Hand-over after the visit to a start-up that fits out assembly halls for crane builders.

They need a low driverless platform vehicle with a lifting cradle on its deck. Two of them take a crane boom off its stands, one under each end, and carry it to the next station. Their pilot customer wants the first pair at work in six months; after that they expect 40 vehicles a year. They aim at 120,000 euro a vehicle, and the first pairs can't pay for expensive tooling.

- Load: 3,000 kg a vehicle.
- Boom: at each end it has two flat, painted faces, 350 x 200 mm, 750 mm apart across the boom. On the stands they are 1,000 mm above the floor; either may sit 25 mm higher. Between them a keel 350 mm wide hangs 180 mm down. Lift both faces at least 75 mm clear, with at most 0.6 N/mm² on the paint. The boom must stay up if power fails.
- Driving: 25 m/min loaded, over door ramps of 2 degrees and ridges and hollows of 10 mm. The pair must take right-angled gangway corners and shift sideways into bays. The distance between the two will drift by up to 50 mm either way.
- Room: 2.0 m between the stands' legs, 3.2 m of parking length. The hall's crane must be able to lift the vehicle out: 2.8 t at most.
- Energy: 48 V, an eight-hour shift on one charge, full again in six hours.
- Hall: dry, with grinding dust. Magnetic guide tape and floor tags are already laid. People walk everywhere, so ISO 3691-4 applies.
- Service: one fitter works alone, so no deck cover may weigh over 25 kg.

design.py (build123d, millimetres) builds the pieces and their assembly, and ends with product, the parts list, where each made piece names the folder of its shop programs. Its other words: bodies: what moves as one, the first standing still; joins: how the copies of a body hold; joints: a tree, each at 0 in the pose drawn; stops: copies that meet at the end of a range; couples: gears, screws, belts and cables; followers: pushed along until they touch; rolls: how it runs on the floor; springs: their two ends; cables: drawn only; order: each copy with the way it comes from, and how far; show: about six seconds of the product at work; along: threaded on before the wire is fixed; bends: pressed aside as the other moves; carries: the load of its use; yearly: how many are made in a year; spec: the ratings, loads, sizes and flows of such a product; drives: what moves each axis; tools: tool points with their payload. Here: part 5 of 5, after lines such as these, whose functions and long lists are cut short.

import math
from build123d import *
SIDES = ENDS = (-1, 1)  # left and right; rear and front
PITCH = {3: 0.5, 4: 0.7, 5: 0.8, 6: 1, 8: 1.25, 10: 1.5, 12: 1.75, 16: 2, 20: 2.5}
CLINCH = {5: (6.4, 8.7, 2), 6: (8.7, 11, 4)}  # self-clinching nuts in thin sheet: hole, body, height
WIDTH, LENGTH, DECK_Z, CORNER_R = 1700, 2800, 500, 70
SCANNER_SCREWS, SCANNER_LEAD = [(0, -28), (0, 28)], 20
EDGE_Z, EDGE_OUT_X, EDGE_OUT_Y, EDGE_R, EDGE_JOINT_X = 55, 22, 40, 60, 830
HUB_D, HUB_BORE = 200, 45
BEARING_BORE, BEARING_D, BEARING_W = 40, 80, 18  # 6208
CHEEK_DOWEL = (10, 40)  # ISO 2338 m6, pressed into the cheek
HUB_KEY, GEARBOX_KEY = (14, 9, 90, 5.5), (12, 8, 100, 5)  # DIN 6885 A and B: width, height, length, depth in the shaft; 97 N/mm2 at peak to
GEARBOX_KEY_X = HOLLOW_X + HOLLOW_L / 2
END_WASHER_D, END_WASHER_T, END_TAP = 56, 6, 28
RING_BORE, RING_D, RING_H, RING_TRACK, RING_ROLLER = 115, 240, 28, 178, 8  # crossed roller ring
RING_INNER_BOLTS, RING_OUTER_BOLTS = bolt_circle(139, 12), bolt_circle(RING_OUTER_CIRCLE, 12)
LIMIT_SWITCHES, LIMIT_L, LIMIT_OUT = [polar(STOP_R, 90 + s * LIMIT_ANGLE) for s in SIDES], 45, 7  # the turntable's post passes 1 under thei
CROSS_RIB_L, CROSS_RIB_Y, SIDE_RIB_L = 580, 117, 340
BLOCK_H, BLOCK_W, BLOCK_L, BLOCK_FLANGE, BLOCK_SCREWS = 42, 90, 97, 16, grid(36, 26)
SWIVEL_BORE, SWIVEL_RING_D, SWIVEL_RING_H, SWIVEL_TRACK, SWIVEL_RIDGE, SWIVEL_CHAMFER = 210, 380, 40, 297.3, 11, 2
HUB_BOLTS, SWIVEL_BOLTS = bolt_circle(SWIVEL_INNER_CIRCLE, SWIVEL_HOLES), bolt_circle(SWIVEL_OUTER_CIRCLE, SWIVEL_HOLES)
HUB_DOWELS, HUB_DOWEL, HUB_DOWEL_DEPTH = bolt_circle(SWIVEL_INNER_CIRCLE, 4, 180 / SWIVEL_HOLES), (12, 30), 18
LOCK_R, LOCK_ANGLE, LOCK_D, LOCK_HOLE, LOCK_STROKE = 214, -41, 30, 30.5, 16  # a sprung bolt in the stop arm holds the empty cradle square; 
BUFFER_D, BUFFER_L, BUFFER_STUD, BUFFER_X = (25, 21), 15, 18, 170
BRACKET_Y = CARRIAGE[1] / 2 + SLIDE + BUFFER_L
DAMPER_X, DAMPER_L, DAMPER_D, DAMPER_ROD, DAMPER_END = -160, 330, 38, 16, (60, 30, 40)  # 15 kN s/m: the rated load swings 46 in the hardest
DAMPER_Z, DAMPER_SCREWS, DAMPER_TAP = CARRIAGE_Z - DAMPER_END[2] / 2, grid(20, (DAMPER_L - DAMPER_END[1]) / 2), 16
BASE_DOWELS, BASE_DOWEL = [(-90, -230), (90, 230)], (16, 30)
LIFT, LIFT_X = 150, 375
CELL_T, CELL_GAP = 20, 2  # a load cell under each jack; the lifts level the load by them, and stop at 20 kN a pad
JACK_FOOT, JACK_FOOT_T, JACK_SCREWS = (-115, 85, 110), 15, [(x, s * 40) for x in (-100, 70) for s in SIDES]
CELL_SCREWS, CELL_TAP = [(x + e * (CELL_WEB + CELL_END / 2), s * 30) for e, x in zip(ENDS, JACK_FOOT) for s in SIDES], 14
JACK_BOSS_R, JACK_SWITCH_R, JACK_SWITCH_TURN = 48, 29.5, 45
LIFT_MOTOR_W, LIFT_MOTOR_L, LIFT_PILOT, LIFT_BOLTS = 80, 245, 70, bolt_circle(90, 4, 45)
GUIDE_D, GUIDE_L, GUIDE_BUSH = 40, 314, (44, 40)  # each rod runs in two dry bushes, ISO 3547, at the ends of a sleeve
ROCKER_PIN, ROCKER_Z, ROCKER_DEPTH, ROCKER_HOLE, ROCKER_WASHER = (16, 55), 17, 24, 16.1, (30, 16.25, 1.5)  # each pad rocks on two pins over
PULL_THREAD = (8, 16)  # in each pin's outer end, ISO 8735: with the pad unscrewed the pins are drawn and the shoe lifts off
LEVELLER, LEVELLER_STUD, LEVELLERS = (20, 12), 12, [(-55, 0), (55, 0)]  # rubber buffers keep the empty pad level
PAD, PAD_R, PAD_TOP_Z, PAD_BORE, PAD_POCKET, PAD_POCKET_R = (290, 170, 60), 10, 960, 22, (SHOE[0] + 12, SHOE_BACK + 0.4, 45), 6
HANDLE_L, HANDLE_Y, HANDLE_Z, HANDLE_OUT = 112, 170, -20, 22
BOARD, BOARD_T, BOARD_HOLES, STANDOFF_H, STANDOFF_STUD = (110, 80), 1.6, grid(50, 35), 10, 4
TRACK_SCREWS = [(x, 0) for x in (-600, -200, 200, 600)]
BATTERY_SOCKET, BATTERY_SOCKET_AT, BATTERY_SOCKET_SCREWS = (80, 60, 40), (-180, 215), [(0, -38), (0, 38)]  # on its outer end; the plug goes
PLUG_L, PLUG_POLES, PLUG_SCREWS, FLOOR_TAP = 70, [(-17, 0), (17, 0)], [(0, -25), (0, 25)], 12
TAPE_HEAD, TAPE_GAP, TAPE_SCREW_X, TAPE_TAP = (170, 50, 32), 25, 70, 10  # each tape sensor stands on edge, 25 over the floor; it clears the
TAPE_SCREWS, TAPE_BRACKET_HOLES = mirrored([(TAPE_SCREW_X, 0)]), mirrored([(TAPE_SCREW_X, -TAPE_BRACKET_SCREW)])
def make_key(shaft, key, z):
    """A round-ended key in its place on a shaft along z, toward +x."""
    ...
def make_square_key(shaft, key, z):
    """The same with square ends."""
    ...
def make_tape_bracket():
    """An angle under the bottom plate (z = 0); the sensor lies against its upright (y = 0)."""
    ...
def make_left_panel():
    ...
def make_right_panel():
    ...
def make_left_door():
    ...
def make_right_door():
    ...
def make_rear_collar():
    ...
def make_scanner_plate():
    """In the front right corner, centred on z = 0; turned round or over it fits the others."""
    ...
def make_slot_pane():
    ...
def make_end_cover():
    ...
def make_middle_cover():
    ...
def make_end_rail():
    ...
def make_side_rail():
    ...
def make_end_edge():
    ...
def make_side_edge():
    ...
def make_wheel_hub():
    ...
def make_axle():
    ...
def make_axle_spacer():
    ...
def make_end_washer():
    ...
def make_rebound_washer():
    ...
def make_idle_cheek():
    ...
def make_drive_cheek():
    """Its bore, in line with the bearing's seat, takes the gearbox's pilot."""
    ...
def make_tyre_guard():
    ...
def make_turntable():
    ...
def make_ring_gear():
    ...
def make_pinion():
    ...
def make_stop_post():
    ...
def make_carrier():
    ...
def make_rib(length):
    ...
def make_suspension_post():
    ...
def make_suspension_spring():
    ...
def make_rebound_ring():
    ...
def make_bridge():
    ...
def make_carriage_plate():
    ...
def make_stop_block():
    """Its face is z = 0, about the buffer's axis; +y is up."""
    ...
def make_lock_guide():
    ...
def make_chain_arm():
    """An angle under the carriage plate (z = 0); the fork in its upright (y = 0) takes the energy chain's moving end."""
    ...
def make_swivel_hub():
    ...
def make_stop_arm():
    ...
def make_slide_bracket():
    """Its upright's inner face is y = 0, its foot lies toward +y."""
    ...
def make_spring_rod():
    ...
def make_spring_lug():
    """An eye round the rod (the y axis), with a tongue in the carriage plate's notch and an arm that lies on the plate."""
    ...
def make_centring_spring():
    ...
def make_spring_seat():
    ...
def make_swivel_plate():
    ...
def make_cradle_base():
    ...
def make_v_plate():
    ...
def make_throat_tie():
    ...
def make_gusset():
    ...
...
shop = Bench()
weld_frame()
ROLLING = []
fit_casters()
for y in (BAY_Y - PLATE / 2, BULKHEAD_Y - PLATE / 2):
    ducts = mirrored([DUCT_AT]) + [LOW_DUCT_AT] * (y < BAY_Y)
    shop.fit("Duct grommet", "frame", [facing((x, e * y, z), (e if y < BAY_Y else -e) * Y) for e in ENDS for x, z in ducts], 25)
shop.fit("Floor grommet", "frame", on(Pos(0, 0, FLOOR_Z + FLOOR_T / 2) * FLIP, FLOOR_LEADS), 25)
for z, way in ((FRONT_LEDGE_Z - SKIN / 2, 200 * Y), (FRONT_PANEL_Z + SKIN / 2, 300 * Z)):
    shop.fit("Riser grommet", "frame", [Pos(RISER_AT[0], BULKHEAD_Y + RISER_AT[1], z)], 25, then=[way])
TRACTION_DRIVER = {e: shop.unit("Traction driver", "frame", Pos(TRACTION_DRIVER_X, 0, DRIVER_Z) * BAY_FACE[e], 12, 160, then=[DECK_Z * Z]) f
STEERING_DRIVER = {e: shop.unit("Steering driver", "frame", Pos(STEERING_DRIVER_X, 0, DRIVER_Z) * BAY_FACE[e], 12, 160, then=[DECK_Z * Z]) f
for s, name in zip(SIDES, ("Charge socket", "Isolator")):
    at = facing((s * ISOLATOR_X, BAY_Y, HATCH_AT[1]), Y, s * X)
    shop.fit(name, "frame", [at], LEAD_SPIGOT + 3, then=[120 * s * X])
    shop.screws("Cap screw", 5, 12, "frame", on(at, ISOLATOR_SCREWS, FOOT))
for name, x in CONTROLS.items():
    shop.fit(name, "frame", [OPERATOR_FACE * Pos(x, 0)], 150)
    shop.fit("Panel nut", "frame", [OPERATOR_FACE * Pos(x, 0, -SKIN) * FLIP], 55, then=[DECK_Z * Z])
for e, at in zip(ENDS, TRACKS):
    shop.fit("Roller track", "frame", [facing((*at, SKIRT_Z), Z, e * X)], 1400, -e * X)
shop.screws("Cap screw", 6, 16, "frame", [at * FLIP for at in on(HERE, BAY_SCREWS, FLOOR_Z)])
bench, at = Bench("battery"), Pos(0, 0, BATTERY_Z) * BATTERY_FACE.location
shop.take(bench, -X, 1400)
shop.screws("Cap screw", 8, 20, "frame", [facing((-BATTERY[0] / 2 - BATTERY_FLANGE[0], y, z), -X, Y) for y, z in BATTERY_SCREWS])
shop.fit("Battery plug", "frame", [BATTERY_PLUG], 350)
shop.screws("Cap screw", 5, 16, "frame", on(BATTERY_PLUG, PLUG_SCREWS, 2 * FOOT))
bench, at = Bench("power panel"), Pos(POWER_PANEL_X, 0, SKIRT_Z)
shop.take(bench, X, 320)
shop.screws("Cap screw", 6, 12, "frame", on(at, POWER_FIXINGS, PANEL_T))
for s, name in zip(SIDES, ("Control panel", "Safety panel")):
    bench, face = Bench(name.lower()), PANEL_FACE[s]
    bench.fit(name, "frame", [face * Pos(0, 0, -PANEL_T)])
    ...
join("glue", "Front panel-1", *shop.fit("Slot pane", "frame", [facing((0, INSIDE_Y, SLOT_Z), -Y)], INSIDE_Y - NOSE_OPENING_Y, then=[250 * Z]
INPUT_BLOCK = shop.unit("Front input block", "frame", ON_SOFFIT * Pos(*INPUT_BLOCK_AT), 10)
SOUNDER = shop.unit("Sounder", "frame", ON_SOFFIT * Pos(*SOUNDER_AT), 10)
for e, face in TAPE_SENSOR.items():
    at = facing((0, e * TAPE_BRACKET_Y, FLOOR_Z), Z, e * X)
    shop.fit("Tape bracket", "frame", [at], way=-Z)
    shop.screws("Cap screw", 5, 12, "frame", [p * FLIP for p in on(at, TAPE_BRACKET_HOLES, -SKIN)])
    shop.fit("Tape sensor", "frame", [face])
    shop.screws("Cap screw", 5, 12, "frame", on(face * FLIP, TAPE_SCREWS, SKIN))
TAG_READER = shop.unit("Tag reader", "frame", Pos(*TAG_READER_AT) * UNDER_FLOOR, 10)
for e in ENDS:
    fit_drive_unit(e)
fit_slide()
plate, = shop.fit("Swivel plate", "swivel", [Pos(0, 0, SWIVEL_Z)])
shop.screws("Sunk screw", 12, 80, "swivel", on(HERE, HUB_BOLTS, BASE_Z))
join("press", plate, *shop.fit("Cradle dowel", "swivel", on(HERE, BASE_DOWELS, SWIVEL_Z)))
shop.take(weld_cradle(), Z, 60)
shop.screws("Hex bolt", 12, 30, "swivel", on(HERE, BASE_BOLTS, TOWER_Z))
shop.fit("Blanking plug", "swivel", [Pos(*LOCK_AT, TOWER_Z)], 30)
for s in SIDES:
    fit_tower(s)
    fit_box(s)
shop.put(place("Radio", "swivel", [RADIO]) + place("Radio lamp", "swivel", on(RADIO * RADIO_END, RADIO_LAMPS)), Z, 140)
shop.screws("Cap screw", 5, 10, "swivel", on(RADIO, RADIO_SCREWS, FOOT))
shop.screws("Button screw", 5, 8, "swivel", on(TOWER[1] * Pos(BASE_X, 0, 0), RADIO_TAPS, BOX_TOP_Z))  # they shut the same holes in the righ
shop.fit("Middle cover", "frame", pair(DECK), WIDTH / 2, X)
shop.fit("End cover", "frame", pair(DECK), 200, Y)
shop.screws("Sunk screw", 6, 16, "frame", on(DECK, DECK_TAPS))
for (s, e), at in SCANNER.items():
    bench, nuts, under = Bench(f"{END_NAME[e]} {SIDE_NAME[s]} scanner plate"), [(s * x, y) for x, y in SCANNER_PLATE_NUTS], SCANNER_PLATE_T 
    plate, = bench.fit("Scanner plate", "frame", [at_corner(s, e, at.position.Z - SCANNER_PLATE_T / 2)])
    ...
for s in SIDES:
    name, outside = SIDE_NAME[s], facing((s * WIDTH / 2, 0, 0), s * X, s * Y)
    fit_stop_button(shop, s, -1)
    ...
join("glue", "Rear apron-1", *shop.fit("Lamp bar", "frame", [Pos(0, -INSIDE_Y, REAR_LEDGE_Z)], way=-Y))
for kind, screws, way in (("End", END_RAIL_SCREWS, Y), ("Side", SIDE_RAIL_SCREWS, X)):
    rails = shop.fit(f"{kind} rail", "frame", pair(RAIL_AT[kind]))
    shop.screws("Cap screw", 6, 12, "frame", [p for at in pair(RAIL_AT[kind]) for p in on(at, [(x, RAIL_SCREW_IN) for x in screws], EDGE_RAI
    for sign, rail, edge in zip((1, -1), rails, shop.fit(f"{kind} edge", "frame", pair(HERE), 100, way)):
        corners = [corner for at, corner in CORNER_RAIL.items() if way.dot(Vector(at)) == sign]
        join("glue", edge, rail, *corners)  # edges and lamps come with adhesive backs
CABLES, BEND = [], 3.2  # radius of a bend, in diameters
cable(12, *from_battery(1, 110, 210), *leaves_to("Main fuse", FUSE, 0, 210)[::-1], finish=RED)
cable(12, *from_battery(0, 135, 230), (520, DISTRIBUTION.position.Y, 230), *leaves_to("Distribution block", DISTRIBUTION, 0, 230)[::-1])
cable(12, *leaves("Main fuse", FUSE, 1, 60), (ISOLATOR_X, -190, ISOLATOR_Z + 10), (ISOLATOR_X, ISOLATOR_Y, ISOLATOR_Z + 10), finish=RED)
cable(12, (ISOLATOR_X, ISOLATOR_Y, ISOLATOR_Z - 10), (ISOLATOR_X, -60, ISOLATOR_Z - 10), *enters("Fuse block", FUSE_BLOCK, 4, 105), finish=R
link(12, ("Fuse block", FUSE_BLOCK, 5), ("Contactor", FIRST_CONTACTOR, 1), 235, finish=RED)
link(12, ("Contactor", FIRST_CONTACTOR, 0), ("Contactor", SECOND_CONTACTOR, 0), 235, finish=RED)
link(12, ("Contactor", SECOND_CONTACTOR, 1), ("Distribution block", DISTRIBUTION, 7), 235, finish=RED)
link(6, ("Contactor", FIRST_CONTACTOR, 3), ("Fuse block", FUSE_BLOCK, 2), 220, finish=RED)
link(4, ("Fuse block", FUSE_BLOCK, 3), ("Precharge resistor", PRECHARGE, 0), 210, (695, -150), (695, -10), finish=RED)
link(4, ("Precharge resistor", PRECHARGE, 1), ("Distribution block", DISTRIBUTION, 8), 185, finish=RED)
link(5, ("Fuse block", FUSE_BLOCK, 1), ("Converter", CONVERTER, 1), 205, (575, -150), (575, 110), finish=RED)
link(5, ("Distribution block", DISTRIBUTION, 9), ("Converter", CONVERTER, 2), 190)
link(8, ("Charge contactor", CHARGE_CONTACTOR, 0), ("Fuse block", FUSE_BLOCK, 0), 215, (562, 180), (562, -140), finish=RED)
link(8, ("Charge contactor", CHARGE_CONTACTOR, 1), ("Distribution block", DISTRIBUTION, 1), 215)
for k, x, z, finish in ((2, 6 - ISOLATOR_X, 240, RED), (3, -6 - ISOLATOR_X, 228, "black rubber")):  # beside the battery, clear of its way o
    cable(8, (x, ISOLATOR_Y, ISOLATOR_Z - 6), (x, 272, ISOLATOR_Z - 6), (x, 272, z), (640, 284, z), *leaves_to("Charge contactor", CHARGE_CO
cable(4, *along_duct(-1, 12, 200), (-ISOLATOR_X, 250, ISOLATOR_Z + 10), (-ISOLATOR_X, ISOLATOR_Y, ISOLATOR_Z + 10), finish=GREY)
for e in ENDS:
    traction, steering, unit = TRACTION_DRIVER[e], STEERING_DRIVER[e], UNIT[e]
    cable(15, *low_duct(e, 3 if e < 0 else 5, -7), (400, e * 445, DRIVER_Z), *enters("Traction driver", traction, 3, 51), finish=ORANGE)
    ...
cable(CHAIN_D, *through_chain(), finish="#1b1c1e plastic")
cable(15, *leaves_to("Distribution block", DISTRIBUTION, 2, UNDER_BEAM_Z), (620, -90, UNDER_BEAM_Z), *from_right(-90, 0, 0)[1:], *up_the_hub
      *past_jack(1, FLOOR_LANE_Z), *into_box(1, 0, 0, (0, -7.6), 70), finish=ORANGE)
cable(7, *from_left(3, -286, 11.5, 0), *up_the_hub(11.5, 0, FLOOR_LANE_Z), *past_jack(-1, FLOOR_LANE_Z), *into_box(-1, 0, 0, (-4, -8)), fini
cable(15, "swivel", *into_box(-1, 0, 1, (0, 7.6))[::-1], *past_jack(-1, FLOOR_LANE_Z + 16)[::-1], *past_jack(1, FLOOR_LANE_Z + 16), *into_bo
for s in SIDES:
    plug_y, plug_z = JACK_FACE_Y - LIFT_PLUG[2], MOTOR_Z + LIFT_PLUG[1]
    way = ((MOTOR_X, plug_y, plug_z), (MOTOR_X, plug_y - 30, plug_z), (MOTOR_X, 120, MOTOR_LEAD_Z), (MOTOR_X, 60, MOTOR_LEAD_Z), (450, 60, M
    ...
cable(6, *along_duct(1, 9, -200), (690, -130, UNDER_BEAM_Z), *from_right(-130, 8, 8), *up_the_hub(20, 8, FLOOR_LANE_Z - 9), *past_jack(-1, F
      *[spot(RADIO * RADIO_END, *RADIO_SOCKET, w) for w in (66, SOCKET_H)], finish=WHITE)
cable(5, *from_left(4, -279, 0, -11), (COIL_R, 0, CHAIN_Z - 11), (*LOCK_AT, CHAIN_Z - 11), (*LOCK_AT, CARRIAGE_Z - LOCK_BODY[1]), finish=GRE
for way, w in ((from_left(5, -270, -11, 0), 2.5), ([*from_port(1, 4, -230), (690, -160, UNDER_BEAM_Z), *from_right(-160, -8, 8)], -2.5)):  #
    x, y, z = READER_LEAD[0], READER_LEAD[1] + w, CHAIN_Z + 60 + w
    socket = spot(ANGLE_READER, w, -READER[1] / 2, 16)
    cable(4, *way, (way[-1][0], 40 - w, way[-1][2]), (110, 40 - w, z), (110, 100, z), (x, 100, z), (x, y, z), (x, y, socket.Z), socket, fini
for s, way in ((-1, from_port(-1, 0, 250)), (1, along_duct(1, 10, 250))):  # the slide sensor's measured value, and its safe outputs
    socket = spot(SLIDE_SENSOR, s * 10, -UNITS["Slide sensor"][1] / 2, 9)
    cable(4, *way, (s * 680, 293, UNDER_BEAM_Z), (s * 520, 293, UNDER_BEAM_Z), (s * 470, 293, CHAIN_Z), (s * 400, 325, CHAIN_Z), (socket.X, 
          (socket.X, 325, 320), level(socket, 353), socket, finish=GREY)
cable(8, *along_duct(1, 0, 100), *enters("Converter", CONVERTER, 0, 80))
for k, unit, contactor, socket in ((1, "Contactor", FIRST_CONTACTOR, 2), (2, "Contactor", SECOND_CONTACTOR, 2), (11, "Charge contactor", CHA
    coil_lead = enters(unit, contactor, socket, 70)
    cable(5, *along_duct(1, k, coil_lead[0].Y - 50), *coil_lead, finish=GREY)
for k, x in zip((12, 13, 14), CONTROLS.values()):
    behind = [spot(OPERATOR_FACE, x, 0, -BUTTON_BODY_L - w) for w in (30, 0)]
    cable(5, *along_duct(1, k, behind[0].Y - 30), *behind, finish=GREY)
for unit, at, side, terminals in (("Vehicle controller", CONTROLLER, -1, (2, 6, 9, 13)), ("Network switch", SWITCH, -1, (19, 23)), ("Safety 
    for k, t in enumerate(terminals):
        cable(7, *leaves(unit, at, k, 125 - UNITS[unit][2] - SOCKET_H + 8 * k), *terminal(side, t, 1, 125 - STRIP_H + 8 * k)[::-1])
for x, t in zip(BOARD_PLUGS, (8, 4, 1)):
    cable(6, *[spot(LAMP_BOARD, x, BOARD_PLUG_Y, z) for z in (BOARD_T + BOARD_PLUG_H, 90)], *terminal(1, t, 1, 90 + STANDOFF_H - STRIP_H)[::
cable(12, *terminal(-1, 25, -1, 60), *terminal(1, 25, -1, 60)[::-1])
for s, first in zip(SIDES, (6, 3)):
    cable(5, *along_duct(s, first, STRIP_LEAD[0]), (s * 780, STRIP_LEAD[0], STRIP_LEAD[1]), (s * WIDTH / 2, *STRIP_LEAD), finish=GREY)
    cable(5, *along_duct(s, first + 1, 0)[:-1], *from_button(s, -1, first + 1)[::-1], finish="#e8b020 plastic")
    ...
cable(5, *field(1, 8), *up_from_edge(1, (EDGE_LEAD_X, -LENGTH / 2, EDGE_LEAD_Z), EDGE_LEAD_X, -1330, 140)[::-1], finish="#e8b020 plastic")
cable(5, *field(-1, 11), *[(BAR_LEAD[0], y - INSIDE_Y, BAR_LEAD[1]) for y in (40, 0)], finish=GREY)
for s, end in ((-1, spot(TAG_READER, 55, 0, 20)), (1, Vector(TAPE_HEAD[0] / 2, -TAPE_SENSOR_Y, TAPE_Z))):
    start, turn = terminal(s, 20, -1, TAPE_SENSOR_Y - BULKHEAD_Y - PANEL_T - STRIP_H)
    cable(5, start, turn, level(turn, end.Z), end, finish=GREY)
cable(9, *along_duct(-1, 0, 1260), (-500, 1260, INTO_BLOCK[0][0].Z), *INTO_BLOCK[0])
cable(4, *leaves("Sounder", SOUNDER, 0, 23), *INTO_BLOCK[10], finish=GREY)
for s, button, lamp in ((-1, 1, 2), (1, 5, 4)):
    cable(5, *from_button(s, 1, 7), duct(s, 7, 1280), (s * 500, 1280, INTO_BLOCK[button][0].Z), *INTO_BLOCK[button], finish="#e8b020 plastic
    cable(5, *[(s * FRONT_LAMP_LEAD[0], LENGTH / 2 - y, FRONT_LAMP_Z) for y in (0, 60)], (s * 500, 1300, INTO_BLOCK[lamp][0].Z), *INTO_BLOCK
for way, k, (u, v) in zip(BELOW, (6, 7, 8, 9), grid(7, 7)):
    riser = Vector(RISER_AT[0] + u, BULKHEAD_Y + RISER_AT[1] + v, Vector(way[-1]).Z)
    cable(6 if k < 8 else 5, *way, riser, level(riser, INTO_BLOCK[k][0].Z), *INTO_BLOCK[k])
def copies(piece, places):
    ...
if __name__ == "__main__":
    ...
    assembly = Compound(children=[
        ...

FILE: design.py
        *copies(make_key_switch(), AT["Key switch"]),  # Key switch
        *copies(make_reset_button(), AT["Reset button"]),  # Reset button
        *copies(make_pendant_socket(), AT["Pendant socket"]),  # Pendant socket
        *copies(make_stop_button_nut(), AT["Panel nut"]),  # Panel nut
        *copies(make_battery_socket(), AT["Battery socket"]),  # Battery socket
        *copies(make_roller_track(), AT["Roller track"]),  # Roller track
        *copies(make_battery(), AT["Battery"]),  # Battery
        *copies(make_battery_plug(), AT["Battery plug"]),  # Battery plug
        *copies(make_power_panel(), AT["Power panel"]),  # Power panel
        *copies(make_unit("Main fuse"), AT["Main fuse"]),  # Main fuse
        *copies(make_unit("Fuse block"), AT["Fuse block"]),  # Fuse block
        *copies(make_unit("Contactor"), AT["Contactor"]),  # Contactor
        *copies(make_unit("Precharge resistor"), AT["Precharge resistor"]),  # Precharge resistor
        *copies(make_unit("Distribution block"), AT["Distribution block"]),  # Distribution block
        *copies(make_unit("Converter", 12), AT["Converter"]),  # Converter
        *copies(make_unit("Charge contactor"), AT["Charge contactor"]),  # Charge contactor
        *copies(make_control_panel(), AT["Control panel"]),  # Control panel
        *copies(make_terminal_strip(), AT["Terminal strip"]),  # Terminal strip
        *copies(make_unit("Vehicle controller", 12), AT["Vehicle controller"]),  # Vehicle controller
        *copies(make_unit("Network switch"), AT["Network switch"]),  # Network switch
        *copies(make_safety_panel(), AT["Safety panel"]),  # Safety panel
        *copies(make_unit("Safety controller"), AT["Safety controller"]),  # Safety controller
        *copies(make_standoff(), AT["Standoff"]),  # Standoff
        *copies(make_lamp_board(), AT["Lamp board"]),  # Lamp board
        *copies(make_slot_pane(), AT["Slot pane"]),  # Slot pane
        *copies(make_unit("Front input block"), AT["Front input block"]),  # Front input block
        *copies(make_unit("Sounder"), AT["Sounder"]),  # Sounder
        *copies(make_tape_bracket(), AT["Tape bracket"]),  # Tape bracket
        *copies(make_tape_sensor(), AT["Tape sensor"]),  # Tape sensor
        *copies(make_unit("Tag reader"), AT["Tag reader"]),  # Tag reader
        *copies(make_axle(), AT["Axle"]),  # Axle
        *copies(make_key(HUB_BORE, HUB_KEY, 0), AT["Hub key"]),  # Hub key
        *copies(make_wheel_hub(), AT["Wheel hub"]),  # Wheel hub
        *copies(make_tyre(), AT["Tyre"]),  # Tyre
        *copies(make_axle_spacer(), AT["Axle spacer"]),  # Axle spacer
        *copies(make_bearing_outer(), AT["Bearing outer"]),  # Bearing outer
        *copies(make_bearing_inner(), AT["Bearing inner"]),  # Bearing inner
        *copies(make_idle_cheek(), AT["Idle cheek"]),  # Idle cheek
        *copies(make_dowel(*CHEEK_DOWEL), AT["Cheek dowel"]),  # Cheek dowel
        *copies(make_drive_cheek(), AT["Drive cheek"]),  # Drive cheek
        *copies(make_turntable(), AT["Turntable"]),  # Turntable
        *copies(make_tyre_guard(), AT["Tyre guard"]),  # Tyre guard
        *copies(make_stop_post(), AT["Stop post"]),  # Stop post
        *copies(make_steering_reducer(), AT["Steering reducer"]),  # Steering reducer
        *copies(make_steering_output(), AT["Steering output"]),  # Steering output
        *copies(make_steering_motor(), AT["Steering motor"]),  # Steering motor
        *copies(make_pinion(), AT["Pinion"]),  # Pinion
        *copies(make_ring_outer(), AT["Ring outer"]),  # Ring outer
        *copies(make_ring_inner(), AT["Ring inner"]),  # Ring inner
        *copies(make_ring_gear(), AT["Ring gear"]),  # Ring gear
        *copies(make_carrier(), AT["Carrier"]),  # Carrier
        *copies(make_rib(CROSS_RIB_L), AT["Cross rib"]),  # Cross rib
        *copies(make_rib(SIDE_RIB_L), AT["Side rib"]),  # Side rib
        *copies(make_ball_bush(), AT["Ball bush"]),  # Ball bush
        *copies(make_limit_switch(), AT["Limit switch"]),  # Limit switch
        *copies(make_lock_nut(2.5), AT["Switch nut"]),  # Switch nut
        *copies(make_suspension_spring(), AT["Suspension spring"]),  # Suspension spring
        *copies(make_bridge(), AT["Bridge"]),  # Bridge
        *copies(make_suspension_post(), AT["Suspension post"]),  # Suspension post
        *copies(make_end_washer(), AT["End washer"]),  # End washer
        *copies(make_rebound_ring(), AT["Rebound ring"]),  # Rebound ring
        *copies(make_rebound_washer(), AT["Rebound washer"]),  # Rebound washer
        *copies(make_traction_reducer(), AT["Traction reducer"]),  # Traction reducer
        *copies(make_traction_output(), AT["Traction output"]),  # Traction output
        *copies(make_traction_motor(), AT["Traction motor"]),  # Traction motor
        *copies(make_traction_brake(), AT["Traction brake"]),  # Traction brake
        *copies(make_traction_encoder(), AT["Traction encoder"]),  # Traction encoder
        *copies(make_sleeve(*WASHER), AT["Washer M20"]),  # Washer M20
        *copies(make_square_key(BEARING_BORE, GEARBOX_KEY, GEARBOX_KEY_X), AT["Gearbox key"]),  # Gearbox key
        *copies(make_profile_rail(), AT["Profile rail"]),  # Profile rail
        *copies(make_rail_block(), AT["Rail block"]),  # Rail block
        *copies(make_carriage_plate(), AT["Carriage plate"]),  # Carriage plate
        *copies(make_stop_block(), AT["Stop block"]),  # Stop block
        *copies(make_lock_guide(), AT["Lock guide"]),  # Lock guide
        *copies(make_leveller(), AT["Swivel buffer"]),  # Swivel buffer
        *copies(make_lock_solenoid(), AT["Lock solenoid"]),  # Lock solenoid
        *copies(make_lock_bolt(), AT["Lock bolt"]),  # Lock bolt
        *copies(make_chain_arm(), AT["Chain arm"]),  # Chain arm
        *copies(make_damper_body(), AT["Damper body"]),  # Damper body
        *copies(make_damper_rod(), AT["Damper rod"]),  # Damper rod
        *copies(make_swivel_ring_outer(), AT["Swivel ring outer"]),  # Swivel ring outer
        *copies(make_swivel_ring_inner(), AT["Swivel ring inner"]),  # Swivel ring inner
        *copies(make_swivel_hub(), AT["Swivel hub"]),  # Swivel hub
        *copies(make_stop_arm(), AT["Stop arm"]),  # Stop arm
        *copies(make_dowel(*HUB_DOWEL), AT["Hub dowel"]),  # Hub dowel
        *copies(make_pole_ring(), AT["Pole ring"]),  # Pole ring
        *copies(make_angle_reader(), AT["Angle reader"]),  # Angle reader
        *copies(make_slide_bracket(), AT["Slide bracket"]),  # Slide bracket
        *copies(make_unit("Slide sensor"), AT["Slide sensor"]),  # Slide sensor
        *copies(make_buffer(), AT["Buffer"]),  # Buffer
        *copies(make_spring_rod(), AT["Spring rod"]),  # Spring rod
        *copies(make_spring_seat(), AT["Spring seat"]),  # Spring seat
        *copies(make_centring_spring(), AT["Centring spring"]),  # Centring spring
        *copies(make_spring_lug(), AT["Spring lug"]),  # Spring lug
        *copies(make_middle_cover(), AT["Middle cover"]),  # Middle cover
        *copies(make_end_cover(), AT["End cover"]),  # End cover
        *copies(make_swivel_plate(), AT["Swivel plate"]),  # Swivel plate
        *copies(make_dowel(*BASE_DOWEL), AT["Cradle dowel"]),  # Cradle dowel
        *copies(make_cradle_base(), AT["Cradle base"]),  # Cradle base
        *copies(make_v_plate(), AT["V plate"]),  # V plate
        *copies(make_throat_tie(), AT["Throat tie"]),  # Throat tie
        *copies(make_tower_wall(), AT["Tower wall"]),  # Tower wall
        *copies(make_v_liner(), AT["V liner"]),  # V liner
        *copies(make_gusset(), AT["Gusset"]),  # Gusset
        *copies(make_load_cell(), AT["Load cell"]),  # Load cell
        *copies(make_jack_housing(), AT["Jack housing"]),  # Jack housing
        *copies(make_jack_ram(), AT["Jack ram"]),  # Jack ram
        *copies(make_jack_screw(), AT["Jack screw"]),  # Jack screw
        *copies(make_jack_worm(), AT["Jack worm"]),  # Jack worm
        *copies(make_grommet(*GROMMETS["Motor grommet"]), AT["Motor grommet"]),  # Motor grommet
        *copies(make_lift_motor(), AT["Lift motor"]),  # Lift motor
        *copies(make_lift_rotor(), AT["Lift rotor"]),  # Lift rotor
        *copies(make_motor_shield(), AT["Motor shield"]),  # Motor shield
        *copies(make_tower_cap(), AT["Tower cap"]),  # Tower cap
        *copies(make_guide_sleeve(), AT["Guide sleeve"]),  # Guide sleeve
        *copies(make_sleeve(GUIDE_BUSH[0], GUIDE_D, GUIDE_BUSH[1]), AT["Guide bush"]),  # Guide bush
        *copies(make_lift_plate(), AT["Lift plate"]),  # Lift plate
        *copies(make_guide_rod(), AT["Guide rod"]),  # Guide rod
        *copies(make_leveller(), AT["Leveller"]),  # Leveller
        *copies(make_sleeve(*ROCKER_WASHER), AT["Thrust washer"]),  # Thrust washer
        *copies(make_pad_shoe(), AT["Pad shoe"]),  # Pad shoe
        *copies(make_rocker_pin(), AT["Rocker pin"]),  # Rocker pin
        *copies(make_load_pad(), AT["Load pad"]),  # Load pad
        *copies(make_box_shell(), AT["Box shell"]),  # Box shell
        *copies(make_box_back(), AT["Box back"]),  # Box back
        *copies(make_box_end(), AT["Box end"]),  # Box end
        *copies(make_display(), AT["Display"]),  # Display
        *copies(make_cable_gland(), AT["Cable gland"]),  # Cable gland
        *copies(make_lock_nut(2.8), AT["Gland nut"]),  # Gland nut
        *copies(make_unit("Lift driver", 14), AT["Lift driver"]),  # Lift driver
        *copies(make_grommet(*GROMMETS["Tower grommet"]), AT["Tower grommet"]),  # Tower grommet
        *copies(make_box_door(), AT["Box door"]),  # Box door
        *copies(make_handle(), AT["Handle"]),  # Handle
        *copies(make_blanking_plug(), AT["Blanking plug"]),  # Blanking plug
        *copies(make_radio(), AT["Radio"]),  # Radio
        *copies(make_radio_lamp(), AT["Radio lamp"]),  # Radio lamp
        *copies(make_scanner_plate(), AT["Scanner plate"]),  # Scanner plate
        *copies(make_scanner_base(), AT["Scanner base"]),  # Scanner base
        *copies(make_scanner_hood(), AT["Scanner hood"]),  # Scanner hood
        *copies(make_stop_button(), AT["Stop button"]),  # Stop button
        *copies(make_stop_button_head(), AT["Stop button head"]),  # Stop button head
        *copies(make_stop_button_nut(), AT["Stop button nut"]),  # Stop button nut
        *copies(make_left_panel(), AT["Left panel"]),  # Left panel
        *copies(make_left_door(), AT["Left door"]),  # Left door
        *copies(make_rear_collar(), AT["Rear collar"]),  # Rear collar
        *copies(make_round_lamp(), AT["Round lamp"]),  # Round lamp
        *copies(make_side_strip(), AT["Side strip"]),  # Side strip
        *copies(make_front_lamp(), AT["Front lamp"]),  # Front lamp
        *copies(make_right_panel(), AT["Right panel"]),  # Right panel
        *copies(make_right_door(), AT["Right door"]),  # Right door
        *copies(make_lamp_bar(), AT["Lamp bar"]),  # Lamp bar
        *copies(make_end_rail(), AT["End rail"]),  # End rail
        *copies(make_end_edge(), AT["End edge"]),  # End edge
        *copies(make_side_rail(), AT["Side rail"]),  # Side rail
        *copies(make_side_edge(), AT["Side edge"]),  # Side edge
        *copies(make_button_screw(5, 8), AT["Button screw M5x8"]),  # Button screw M5x8
        *copies(make_button_screw(6, 12), AT["Button screw M6x12"]),  # Button screw M6x12
        *copies(make_cap_screw(3, 6), AT["Cap screw M3x6"]),  # Cap screw M3x6
        *copies(make_cap_screw(5, 8), AT["Cap screw M5x8"]),  # Cap screw M5x8
        *copies(make_cap_screw(5, 10), AT["Cap screw M5x10"]),  # Cap screw M5x10
        *copies(make_cap_screw(5, 12), AT["Cap screw M5x12"]),  # Cap screw M5x12
        *copies(make_cap_screw(5, 16), AT["Cap screw M5x16"]),  # Cap screw M5x16
        *copies(make_cap_screw(6, 12), AT["Cap screw M6x12"]),  # Cap screw M6x12
        *copies(make_cap_screw(6, 16), AT["Cap screw M6x16"]),  # Cap screw M6x16
        *copies(make_cap_screw(6, 20), AT["Cap screw M6x20"]),  # Cap screw M6x20
        *copies(make_cap_screw(6, 25), AT["Cap screw M6x25"]),  # Cap screw M6x25
        *copies(make_cap_screw(6, 35), AT["Cap screw M6x35"]),  # Cap screw M6x35
        *copies(make_cap_screw(8, 12), AT["Cap screw M8x12"]),  # Cap screw M8x12
        *copies(make_cap_screw(8, 16), AT["Cap screw M8x16"]),  # Cap screw M8x16
        *copies(make_cap_screw(8, 20), AT["Cap screw M8x20"]),  # Cap screw M8x20
        *copies(make_cap_screw(8, 30), AT["Cap screw M8x30"]),  # Cap screw M8x30
        *copies(make_cap_screw(8, 35), AT["Cap screw M8x35"]),  # Cap screw M8x35
        *copies(make_cap_screw(8, 70), AT["Cap screw M8x70"]),  # Cap screw M8x70
        *copies(make_cap_screw(10, 25), AT["Cap screw M10x25"]),  # Cap screw M10x25
        *copies(make_cap_screw(10, 30), AT["Cap screw M10x30"]),  # Cap screw M10x30
        *copies(make_cap_screw(10, 35), AT["Cap screw M10x35"]),  # Cap screw M10x35
        *copies(make_cap_screw(10, 100), AT["Cap screw M10x100"]),  # Cap screw M10x100
        *copies(make_cap_screw(12, 30), AT["Cap screw M12x30"]),  # Cap screw M12x30
        *copies(make_cap_screw(12, 35), AT["Cap screw M12x35"]),  # Cap screw M12x35
        *copies(make_cap_screw(12, 40), AT["Cap screw M12x40"]),  # Cap screw M12x40
        *copies(make_cap_screw(12, 45), AT["Cap screw M12x45"]),  # Cap screw M12x45
        *copies(make_hex_bolt(12, 30), AT["Hex bolt M12x30"]),  # Hex bolt M12x30
        *copies(make_hex_bolt(16, 35), AT["Hex bolt M16x35"]),  # Hex bolt M16x35
        *copies(make_hex_bolt(20, 50), AT["Hex bolt M20x50"]),  # Hex bolt M20x50
        *copies(make_set_screw(6, 12), AT["Set screw M6x12"]),  # Set screw M6x12
        *copies(make_sunk_screw(5, 10), AT["Sunk screw M5x10"]),  # Sunk screw M5x10
        *copies(make_sunk_screw(5, 16), AT["Sunk screw M5x16"]),  # Sunk screw M5x16
        *copies(make_sunk_screw(6, 16), AT["Sunk screw M6x16"]),  # Sunk screw M6x16
        *copies(make_sunk_screw(6, 30), AT["Sunk screw M6x30"]),  # Sunk screw M6x30
        *copies(make_sunk_screw(12, 80), AT["Sunk screw M12x80"]),  # Sunk screw M12x80
    ])

YELLOW, BLACK, PALE, DARK = "#e8b020 paint", "#26282b paint", "#d8d6d0 paint", "#4a4d52 paint"
S235, S355 = "mild steel S235", "structural steel S355"
MADE = [
    (S355, YELLOW, ["Bottom plate", "Top plate", "Main beam", "Cross beam", "Caster pad", "Drive bearer", "Rail bearer", "Lifting lug", "Battery stop"]),
    (S355, DARK, ["Bulkhead", "Bay wall", "Idle cheek", "Drive cheek", "Turntable", "Carrier", "Bridge", "Carriage plate", "Stop block", "Lock guide",
                  "Spring lug", "Throat tie", "Lift plate"]),
    (S235, YELLOW, ["Left quarter", "Right quarter", "Rim band", "Left panel", "Right panel", "Rear infill", "Left door", "Right door", "Rear collar",
                    "Side collar", "Button cup", "Front panel", "Rear apron", "Rear ledge", "Cable tray", "Corner rail"]),
    (S235, BLACK, ["Front ledge", "Front soffit", "Front skirt", "Box shell", "Box back", "Box end", "Box door"]),
    ("aluminium 5052-H32", BLACK, ["End cover", "Middle cover"]),
    (S355, BLACK, ["Swivel plate"]),
    (S355, PALE, ["Cradle base", "V plate", "Gusset", "Tower wall", "Tower cap", "Pad shoe"]),
    (S235, PALE, ["Motor shield", "Scanner plate"]),
    (S235, DARK, ["V liner", "Operator plate"]),
    (S355, "blackened steel", ["Swivel hub", "Stop arm", "Guide sleeve"]),
    (S355, "zinc steel", ["Slide bracket"]),
    (S235, "zinc steel", ["Control panel", "Safety panel", "Power panel", "End washer", "Rebound washer", "Tyre guard", "Chain arm"]),
    ("steel C45", "blackened steel", ["Wheel hub", "Axle", "Axle spacer", "Stop post", "Spring rod"]),
    ("steel C45", "steel", ["Suspension post", "Guide rod"]),
    ("alloy steel 42CrMo4", "steel", ["Ring gear", "Pinion"]),
    ("phosphor bronze", "bronze", ["Spring seat"]),
    ("spring steel", "blackened steel", ["Suspension spring", "Centring spring"]),
    ("aluminium 6063-T6", "aluminium", ["End rail", "Side rail"]),
    ("aluminium 5052-H32", "aluminium", ["Tape bracket"]),
    ("TPE", "#e4dcc2 plastic", ["Load pad"]),
    ("acrylic", "#101114 plastic", ["Slot pane"]),
    ("rubber NBR", "black rubber", ["Rebound ring"]),
    ("FR4", "#1d6b3a plastic", ["Lamp board"]),
    (S355, DARK, ["Cross rib", "Side rib"]),
]


def bought(name, finish, material, grams, threads=()):
    return {"bought": name, "finish": finish, "material": material, "grams": grams, **({"threads": list(threads)} if threads else {})}


def thread(d, points, z0, z1, male=False, pitch=None, at=HERE):
    return [{"male": male, "d": d, "pitch": pitch or PITCH[d], "from": xyz(spot(at, *p, z0)), "to": xyz(spot(at, *p, z1))} for p in points]


CENTRE, CASE, LAMP = [(0, 0)], "#1b1c1e plastic", "#c0303a plastic"
CASTER = "twin-wheel swivel castor 200 x 50, polyurethane, 20 kN"
TRACTION = "servo gearmotor 48 V 1.5 kW 3000 rpm, flat helical gearbox 75:1 for 600 N m with hollow shaft 40, spring brake and safety encoder (PL d) with two outputs"
STEERING = "servo gearmotor 48 V 400 W 3000 rpm, planetary reducer 100:1, frame 100, shaft 32 in tapered roller bearings for 6.3 kN, absolute safety encoder (PL d) with two outputs"
LIFT_MOTOR = "servo motor 48 V 1 kW 3000 rpm, frame 80, brake and absolute encoder"
JACK = "screw jack 25 kN, worm gearbox 30:1 with lead screw Tr30x6, stroke 170, two switch ports"

ROLLER_RING, BEARING = "crossed roller bearing 115 x 240 x 28, sealed, with bolt holes", "ball bearing 6208-2RS, 40 x 80 x 18"
SWIVEL_RING = "bolted crossed roller bearing 210 x 380 x 40, static 281 kN"  # sealed and greased
GUIDE, TYRE = "profile rail guide size 30 x 580 with two flanged, self-lubricating blocks", "polyurethane tyre 250 x 100 on a hub of 200, 93 Shore A"
SCANNER_NAME, STOP_BUTTON = "safety laser scanner 24 V, 270 degrees, two OSSD outputs, two inputs that switch its fields", "emergency stop button 22 mm, head 40, two NC contacts"
DAMPER, LOCK_NAME = "hydraulic damper with through rod, stroke 220, 15 kN s/m", "solenoid bolt 24 V 28 W, spring-engaged, hardened bolt 30 x 16 stroke, with position switch"
RADIO_NAME = "safety radio link 24 V, two-channel stop in and out (PL d), with Ethernet"
PANEL_THREAD = thread(22, CENTRE, 0, -14, True, 1.5)
BOUGHT = {
    "Caster plate": bought(CASTER, "zinc steel", "steel", 5200),
    "Caster fork": bought(CASTER, "zinc steel", "steel", 5600),
    "Caster wheel": bought(CASTER, DARK, "cast iron", 3400),
    "Caster tread": bought(CASTER, "#a8432c plastic", "polyurethane", 420),
    "Tyre": bought(TYRE, "#a8432c plastic", "polyurethane", 2100),
    "Bearing outer": bought(BEARING, "steel", "steel", 170),
    "Bearing inner": bought(BEARING, "steel", "steel", 200),
    "Ring outer": bought(ROLLER_RING, "steel", "steel", 3600),
    "Ring inner": bought(ROLLER_RING, "steel", "steel", 3200, thread(8, RING_INNER_BOLTS, RING_H, 0)),
    "Swivel ring outer": bought(SWIVEL_RING, "steel", "bearing steel", 11895),
    "Swivel ring inner": bought(SWIVEL_RING, "steel", "bearing steel", 9405, thread(12, HUB_BOLTS, SWIVEL_RING_H, 0)),
    "Profile rail": bought(GUIDE, "steel", "steel", 2600),
    "Rail block": bought(GUIDE, "steel", "steel", 1100, thread(10, BLOCK_SCREWS, BLOCK_H, BLOCK_H - BLOCK_FLANGE)),
    "Ball bush": bought("long square-flanged linear ball bush 60 x 90 x 209 with pilot, sealed and greased, 20 kN and 490 N m static", "steel", "steel", 4400),
    "Guide bush": bought("wrapped composite bush 40 x 44 x 40, PTFE-lined, ISO 3547", "#8a8d90 paint", "steel", 79),
    "Thrust washer": bought("composite thrust washer 16 x 30 x 1.5, PTFE-lined", "#8a8d90 paint", "steel", 5),
    "Damper body": bought(DAMPER, BLACK, "steel", 2600, thread(8, DAMPER_SCREWS, DAMPER_END[2] / 2, DAMPER_END[2] / 2 - DAMPER_TAP)),
    "Damper rod": bought(DAMPER, "chrome", "steel", 960, [t for e in ENDS for t in thread(8, CENTRE, e * BRACKET_Y, e * (BRACKET_Y - DAMPER_TAP))]),
    "Lock solenoid": bought(LOCK_NAME, "zinc steel", "steel", 1400),
    "Lock bolt": bought(LOCK_NAME, "steel", "steel", 770),
    "Traction reducer": bought(TRACTION, "#9a9da1 paint", "cast iron", 15000),
    "Traction output": bought(TRACTION, "steel", "steel", 2300),
    "Traction motor": bought(TRACTION, BLACK, "aluminium", 7000),
    "Traction brake": bought(TRACTION, DARK, "steel", 2200),
    "Traction encoder": bought(TRACTION, CASE, "aluminium", 300),
    "Steering reducer": bought(STEERING, "#9a9da1 paint", "steel", 4600),
    "Steering output": bought(STEERING, "steel", "steel", 1700),
    "Steering motor": bought(STEERING, BLACK, "aluminium", 1400),
    "Lift motor": bought(LIFT_MOTOR, "#3a3b3e paint", "aluminium", 3400),
    "Lift rotor": bought(LIFT_MOTOR, "steel", "steel", 1200),
    "Jack housing": bought(JACK, DARK, "cast iron", 10500, thread(6, LIFT_BOLTS, 0, 16, at=WORM_PLANE.location)
                           + [t for at in JACK_SWITCHES for t in thread(12, CENTRE, JACK_BOSS_R, JACK_SWITCH_R, False, 1, at)]),
    "Jack worm": bought(JACK, "steel", "steel", 550),
    "Jack screw": bought(JACK, "steel", "steel", 2500),
    "Jack ram": bought(JACK, "chrome", "steel", 2700, thread(12, CENTRE, RAM_TOP, RAM_TOP - END_TAP)),
    "Load cell": bought("double-ended shear beam load cell 30 kN with a tapped platform 200 x 110", "steel", "steel", 3900, thread(10, JACK_SCREWS, CELL_T, CELL_T - CELL_TAP)),
    "Hub key": bought("parallel key DIN6885 A 14 x 9 x 90", "steel", "steel", 86),
    "Gearbox key": bought("parallel key DIN6885 B 12 x 8 x 100", "steel", "steel", 75),
    "Cheek dowel": {"bought": "ISO2338 10x40"},
    "Cradle dowel": {"bought": "ISO2338 16x30"},
    "Hub dowel": {"bought": "ISO2338 12x30"},
    "Rocker pin": bought("hardened pull dowel ISO 8735 16 m6 x 55, with air flat and M8 pulling thread", "steel", "steel", 80,
                         thread(PULL_THREAD[0], CENTRE, ROCKER_PIN[1], ROCKER_PIN[1] - PULL_THREAD[1])),
    **{f"Clinch nut M{d}": {"bought": f"CLINCH M{d}"} for d in CLINCH},
    "Cable gland": {"bought": "GLAND M12", "finish": CASE},
    "Blanking plug": bought("blanking plug M12 x 1.5", CASE, "PA6", 2, thread(12, CENTRE, 0, -GLAND_THREAD_L, True, 1.5)),
    "Gland nut": bought("hex lock nut M12x1.5, 15 across flats, 2.8 high", "nickel", "brass", 2, thread(12, CENTRE, 0, 2.8, False, 1.5)),
    "Switch nut": bought("hex lock nut M12x1, 15 across flats, 2.5 high", "nickel", "brass", 2, thread(12, CENTRE, 0, 2.5, False, 1)),
    "Washer M20": {"bought": "ISO7089 M20"},
    "Standoff": bought("male-female hexagon standoff M3 x 10 + 4", "brass", "brass", 2, thread(3, CENTRE, 0, -STANDOFF_STUD, True) + thread(3, CENTRE, STANDOFF_H, 3)),
    **{name: bought(f"push-in rubber grommet for a {hole} hole in a wall of {wall}", "black rubber", "rubber", hole // 4) for name, (hole, wall, _) in GROMMETS.items()},
    **{name: bought("rubber buffer with stud 20 x 12, M6 x 12", "black rubber", "rubber", 10, thread(6, CENTRE, 0, -LEVELLER_STUD, True)) for name in ("Leveller", "Swivel buffer")},
    "Buffer": bought("rubber buffer with stud 25 x 15, M6 x 18", "black rubber", "rubber", 20, thread(6, CENTRE, 0, -BUFFER_STUD, True)),
    "Handle": bought("bow handle 112, tapped M5", "#c9cacc paint", "aluminium", 35, thread(5, [(0, e * HANDLE_L / 2) for e in ENDS], 0, 10)),
    "End edge": bought("safety contact edge 45 high, 1660 long, 8.2 kilohm", "#202124 rubber", "rubber EPDM", 1700),
    "Side edge": bought("safety contact edge 45 high, 2880 long with two corners, 8.2 kilohm", "#202124 rubber", "rubber EPDM", 2000),
    "Battery": bought("LiFePO4 drawer battery 48 V 200 Ah with BMS protection, thermistors and its own fuse of 250 A", "#2d3f63 paint", "steel", 110000,
                      thread(6, BATTERY_SOCKET_SCREWS, 0, -FLOOR_TAP, at=BATTERY_FACE.location)),
    "Battery socket": bought("finger-safe two-pole battery socket 250 A, keyed, with threaded inserts", CASE, "PA6", 350,
                             thread(5, PLUG_SCREWS, BATTERY_SOCKET[2], BATTERY_SOCKET[2] - FLOOR_TAP)),
    "Battery plug": bought("two-pole battery plug 250 A for 35 mm2, keyed, with a hand grip", "#77797d plastic", "PA6", 400),
    "Roller track": bought("battery roller track 1280 x 30 with guide and hold-down lip, 16 rollers", "zinc steel", "steel", 3700, thread(6, TRACK_SCREWS, 0, FLOOR_TAP)),
    "Isolator": bought("battery isolator switch 250 A", CASE, "PA6", 700),
    "Charge socket": bought("charging socket 48 V 80 A with pilot contacts", CASE, "PA6", 500),
    "Main fuse": bought("fuse 200 A 80 V in a covered holder", CASE, "PA6", 300),
    "Fuse block": bought("covered busbar 250 A with fuses 80 V of 50, 16 and 4 A", "#77797d plastic", "PA6", 500),
    "Contactor": bought("DC contactor 250 A, coil 24 V, with mirror contact", CASE, "PA6", 800),
    "Charge contactor": bought("two-pole DC contactor 80 A, coil 24 V", CASE, "PA6", 500),
    "Precharge resistor": bought("aluminium-housed resistor 22 ohm 50 W", "aluminium", "aluminium", 40),
    "Distribution block": bought("covered two-pole distribution block 250 A with branch fuses, three of 50 A and two of 16 A", "#77797d plastic", "PA6", 900),
    "Converter": bought("DC converter 48 V to 24 V 15 A, its output fused", "aluminium", "aluminium", 900),
    "Traction driver": bought("servo driver 48 V 50 A, 100 A peak, with STO and brake output", BLACK, "aluminium", 1900),
    "Steering driver": bought("servo driver 48 V 15 A, 30 A peak, with STO and limit inputs", BLACK, "aluminium", 1000),
    "Lift driver": bought("servo driver 48 V 30 A, input fused, with STO, brake output, limit and load cell inputs and bus ports", BLACK, "aluminium", 1200),
    "Vehicle controller": bought("vehicle controller 24 V with CAN, Ethernet and IO-Link", CASE, "aluminium", 1000),
    "Network switch": bought("Ethernet switch 24 V", "#3c4046 plastic", "aluminium", 250),
    "Safety controller": bought("safety controller 24 V, 20 inputs, 6 safe outputs, 5 encoder ports for safe speed and angle", "#3c4046 plastic", "PC", 500),
    "Terminal strip": bought("terminal strip, 26 two-tier terminals on a 35 mm rail", "#6b6e72 plastic", "PA6", 600),
    "Front input block": bought("safe input and output block 24 V, 11 M12 sockets", CASE, "PA6", 600),
    "Sounder": bought("warning sounder 24 V 3 W", CASE, "ABS", 250),
    "Tape sensor": bought("magnetic guide sensor 24 V, 16 points, for 10 to 50 mm over the tape", CASE, "aluminium", 300, thread(5, TAPE_SCREWS, 0, TAPE_TAP)),
    "Tag reader": bought("RFID floor tag reader 24 V", CASE, "ABS", 250),
    "Slide sensor": bought("safe laser distance sensor 24 V, 50 to 400 mm, two OSSD outputs and its measured value by IO-Link", CASE, "ABS", 40),
    "Limit switch": bought("inductive proximity switch M12 x 45, flush, range 2 mm, IEC 60947-5-2, 24 V", "nickel", "brass", 25, thread(12, CENTRE, LIMIT_L, 0, True, 1)),
    "Pole ring": bought("absolute magnetic pole strip 10 x 2 x 760, self-adhesive", "#303032 plastic", "steel", 65),
    "Angle reader": bought("absolute magnetic safety read head 24 V (PL d) with two outputs", CASE, "aluminium", 110),
    "Radio": bought(RADIO_NAME, "#15161a plastic", "aluminium", 1300),
    "Radio lamp": bought(RADIO_NAME, "#3a7bff plastic", "PC", 1),
    "Display": bought("panel display 24 V, 100 x 64, backlit", "#d4f59c plastic", "PC", 120),
    "Scanner base": bought(SCANNER_NAME, "#2a8a86 plastic", "aluminium", 250, thread(5, SCANNER_SCREWS, 0, 12)),
    "Scanner hood": bought(SCANNER_NAME, "#0e0f11 plastic", "PC", 200),
    "Stop button": bought(STOP_BUTTON, CASE, "PA6", 45, PANEL_THREAD),
    "Stop button head": bought(STOP_BUTTON, LAMP, "PC", 15),
    "Key switch": bought("key selector switch 22 mm 24 V, automatic and manual", CASE, "PA6", 70, PANEL_THREAD),
    "Reset button": bought("lit push button 22 mm 24 V, reset", "#2f5fb0 plastic", "PA6", 40, PANEL_THREAD),
    "Pendant socket": bought("panel socket 22 mm 24 V, 12 poles, for a hold-to-run pendant", CASE, "PA6", 40, PANEL_THREAD),
    **{name: bought("panel nut M22 x 1.5", CASE, "PA6", 3, thread(22, CENTRE, 0, 6, False, 1.5)) for name in ("Stop button nut", "Panel nut")},
    "Lamp bar": bought("LED light bar 24 V 14 W, red, 1400 x 49", "#c8404a plastic", "PC", 900),
    "Round lamp": bought("LED marker lamp 24 V 1 W, red, 62", "#cf4a3c plastic", "PC", 45),
    "Side strip": bought("LED marker strip 24 V 5 W, red, 680 x 35", "#c9786a plastic", "PC", 80),
    "Front lamp": bought("LED corner lamp 24 V 3 W, red", LAMP, "PC", 90),
}
# Socket screws are class 12.9, countersunk screws and hexagon bolts 10.9. All in the drive units, slide and cradle go in with threadlocker
STANDARD = {"Cap screw": "ISO4762", "Hex bolt": "ISO4017", "Sunk screw": "ISO10642", "Button screw": "ISO7380", "Set screw": "ISO4026"}
HEAD_FINISH = {"Sunk screw M5": YELLOW, "Sunk screw M6": "blackened steel", "Button screw": "blackened steel", "Hex bolt M12": "blackened steel"}
SCREWS = {name: {"bought": f"{STANDARD[kind]} {size}", "finish": next((f for key, f in HEAD_FINISH.items() if name.startswith(key)), "zinc steel")}
          for name in AT for kind, _, size in [name.rpartition(" ")] if kind in STANDARD}

product = {
    "name": "Heavy-load tandem platform AGV, 3 t, with lifting V cradle",
    "yearly": 40,
    "pieces": {**{name: {"folder": name.lower().replace(" ", "_"), "material": material, "finish": finish} for material, finish, names in MADE for name in names},
               **BOUGHT, **SCREWS},
    "bodies": BODIES,
    "joins": JOINS,
    "joints": JOINTS,
    "stops": STOPS,
    "couples": COUPLES,
    "followers": FOLLOWERS,
    "bends": BENDS,
    "springs": SPRINGS,
    "drives": DRIVES,
    "rolls": {"along": [0, 1, 0], "wheels": ROLLING},
    "tools": [{"on": f"Load pad-{k + 1}", "at": [s * LIFT_X, 0, PAD_TOP_Z], "payload_kg": 1500} for k, s in enumerate(SIDES)],
    "carries": [{"on": ["Load pad-1", "Load pad-2"], "newtons": 29500}],
    # 48 V: battery (200 Ah, 200 A, fused inside) > hand plug > fuse 200 A > isolator > fuse block > two contactors in series > distribution block, on 35 mm2 cores that run apart
    #   (the six drivers draw 165 A at their rating); minus goes straight to the distribution block. Every thinner lead begins at a fuse of its own:
    #   Distribution block, 50 A > each traction driver (2 x 10 mm2; 47 A rated, 100 A peak for 3 s); 16 A > each steering driver (2 x 2.5 mm2; 10 A).
    #   Distribution block, 50 A > energy chain and swivel hub > right lift driver > left lift driver (2 x 10 mm2 all the way, with the bus; 25 A each).
    #   Fuse block, 16 A > converter (2.5 mm2). First contactor > fuse block, 4 A > precharge resistor (1.5 mm2), which charges the drivers before the second closes.
    #   Charge socket > two-pole charge contactor > fuse block, 50 A (2 x 10 mm2; 40 A, full in five hours). The socket is dead until its pilot contact,
    #   on the left strip, finds a plug; the safety controller then holds STO and both main contactors open.
    # 24 V, 15 A: converter > fused terminals of the right strip > safety controller, lamp board, and over the link the left strip, vehicle controller and switch.
    # Motors: each traction motor has a power cable (4 x 6 mm2), and a cable for encoder and brake, from its driver through the roller ring. Each steering
    #   motor has one hybrid cable the same way. Each lift motor has one hybrid cable (4 x 4 mm2, brake, encoder). Those that twist are torsion cables.
    #   The cradle's three leads lie free for 0.85 to 1.2 m, from the chain arm round their coil to the cradle's floor: under 115 degrees a metre at the swivel's stops.
    # Bus, 24 V and STO: left strip > each steering driver > its traction driver; left strip > left lift driver > right lift driver.
    # Sensors: two limit switches > each steering driver; two limit switches, load cell and two displays > each lift driver; angle reader, swivel lock
    #   (coil and switch) and tag reader > left strip; rear tape sensor > right strip; front tape sensor > front input block > left strip.
    #   Slide sensor, measured value > its own port of the vehicle controller. The two vehicles share slide positions and swivel angles by radio, and the
    #   follower trims its speed to keep both slides centred.
    # Safe motion: the second output of each traction encoder, each steering encoder and the angle reader > its own screened lead, past the drivers > an
    #   encoder port of the safety controller. The scanners don't see along the flanks, so it stops the drives if wheel speeds and steering angles move a flank
    #   sideways at over 0.05 m/s. From that speed a side edge switches in 3 mm, and the vehicle runs 5 mm in 0.1 s and brakes in 1: 9 of the 11 mm that the edge gives.
    #   It also stops them at 92 degrees of swivel, and if both vehicles' swivels pass 50 degrees, where the slides would lie across the load: the pair goes sideways
    #   by crabbing, with its swivels at 0. Tandem driving starts only once the lock's switch shows the bolt drawn.
    # Stop circuit: four buttons, four contact edges, four scanners, the slide sensor (beyond 60 mm) and the partner's stop > strips or front input block >
    #   safety controller > STO of all six drivers and both contactor coils. With the contactors open the drives are dead and the spring brakes close.
    #   The radio has its own lead to the right strip: its safe channel joins the two vehicles' safety controllers, so that either stops both, and so does a
    #   link that is lost for 0.1 s; its Ethernet goes on over the link to the switch. Only the reset button closes the contactors again. The key switch
    #   gives the drives to the pendant, by which a tripped slide or swivel is driven back at 0.05 m/s.
    # Lamps: the lamp board switches the bar, the round lamps, the side strips and, through the trunk to the front block, the corner lamps and the sounder.
    # Ties hold the fixed runs to the frame, and a screwed or locking plug ends each lead; neither is drawn
    "cables": CABLES,
    "order": shop.steps,
    "show": [
        {"move": {"roll": 600}, "seconds": 1.5},
        {"move": {"left lift": LIFT, "right lift": LIFT, "swivel lock": -LOCK_STROKE}, "seconds": 1.2},
        {"move": {"rear steering": 60, "front steering": 60, "swivel": 45, "slide": 50}, "seconds": 1.4},
        {"move": {"rear steering": 0, "front steering": 0, "swivel": 0, "slide": 0}, "seconds": 1.2},
        {"move": {"roll": 0, "left lift": 0, "right lift": 0, "swivel lock": 0}, "seconds": 1.5},
    ],
    "spec": {
        "size": [WIDTH + 2 * EDGE_OUT_X, LENGTH + 2 * EDGE_OUT_Y, PAD_TOP_Z],
        "grams": 2_000_000,
        "volts": 48, "watts": 5800, "run_hours": 8,  # all six motors at their rating; over a shift it draws about 900 W
        "loads": [*({"on": f"Load pad-{k}", "newtons": 4650, "way": [0, 1, 0]} for k in (1, 2)),  # both drives at peak torque pull on a held load
                  {"joint": "swivel", "newton_metres": 7900}],  # or turn the vehicle under it
    },
}
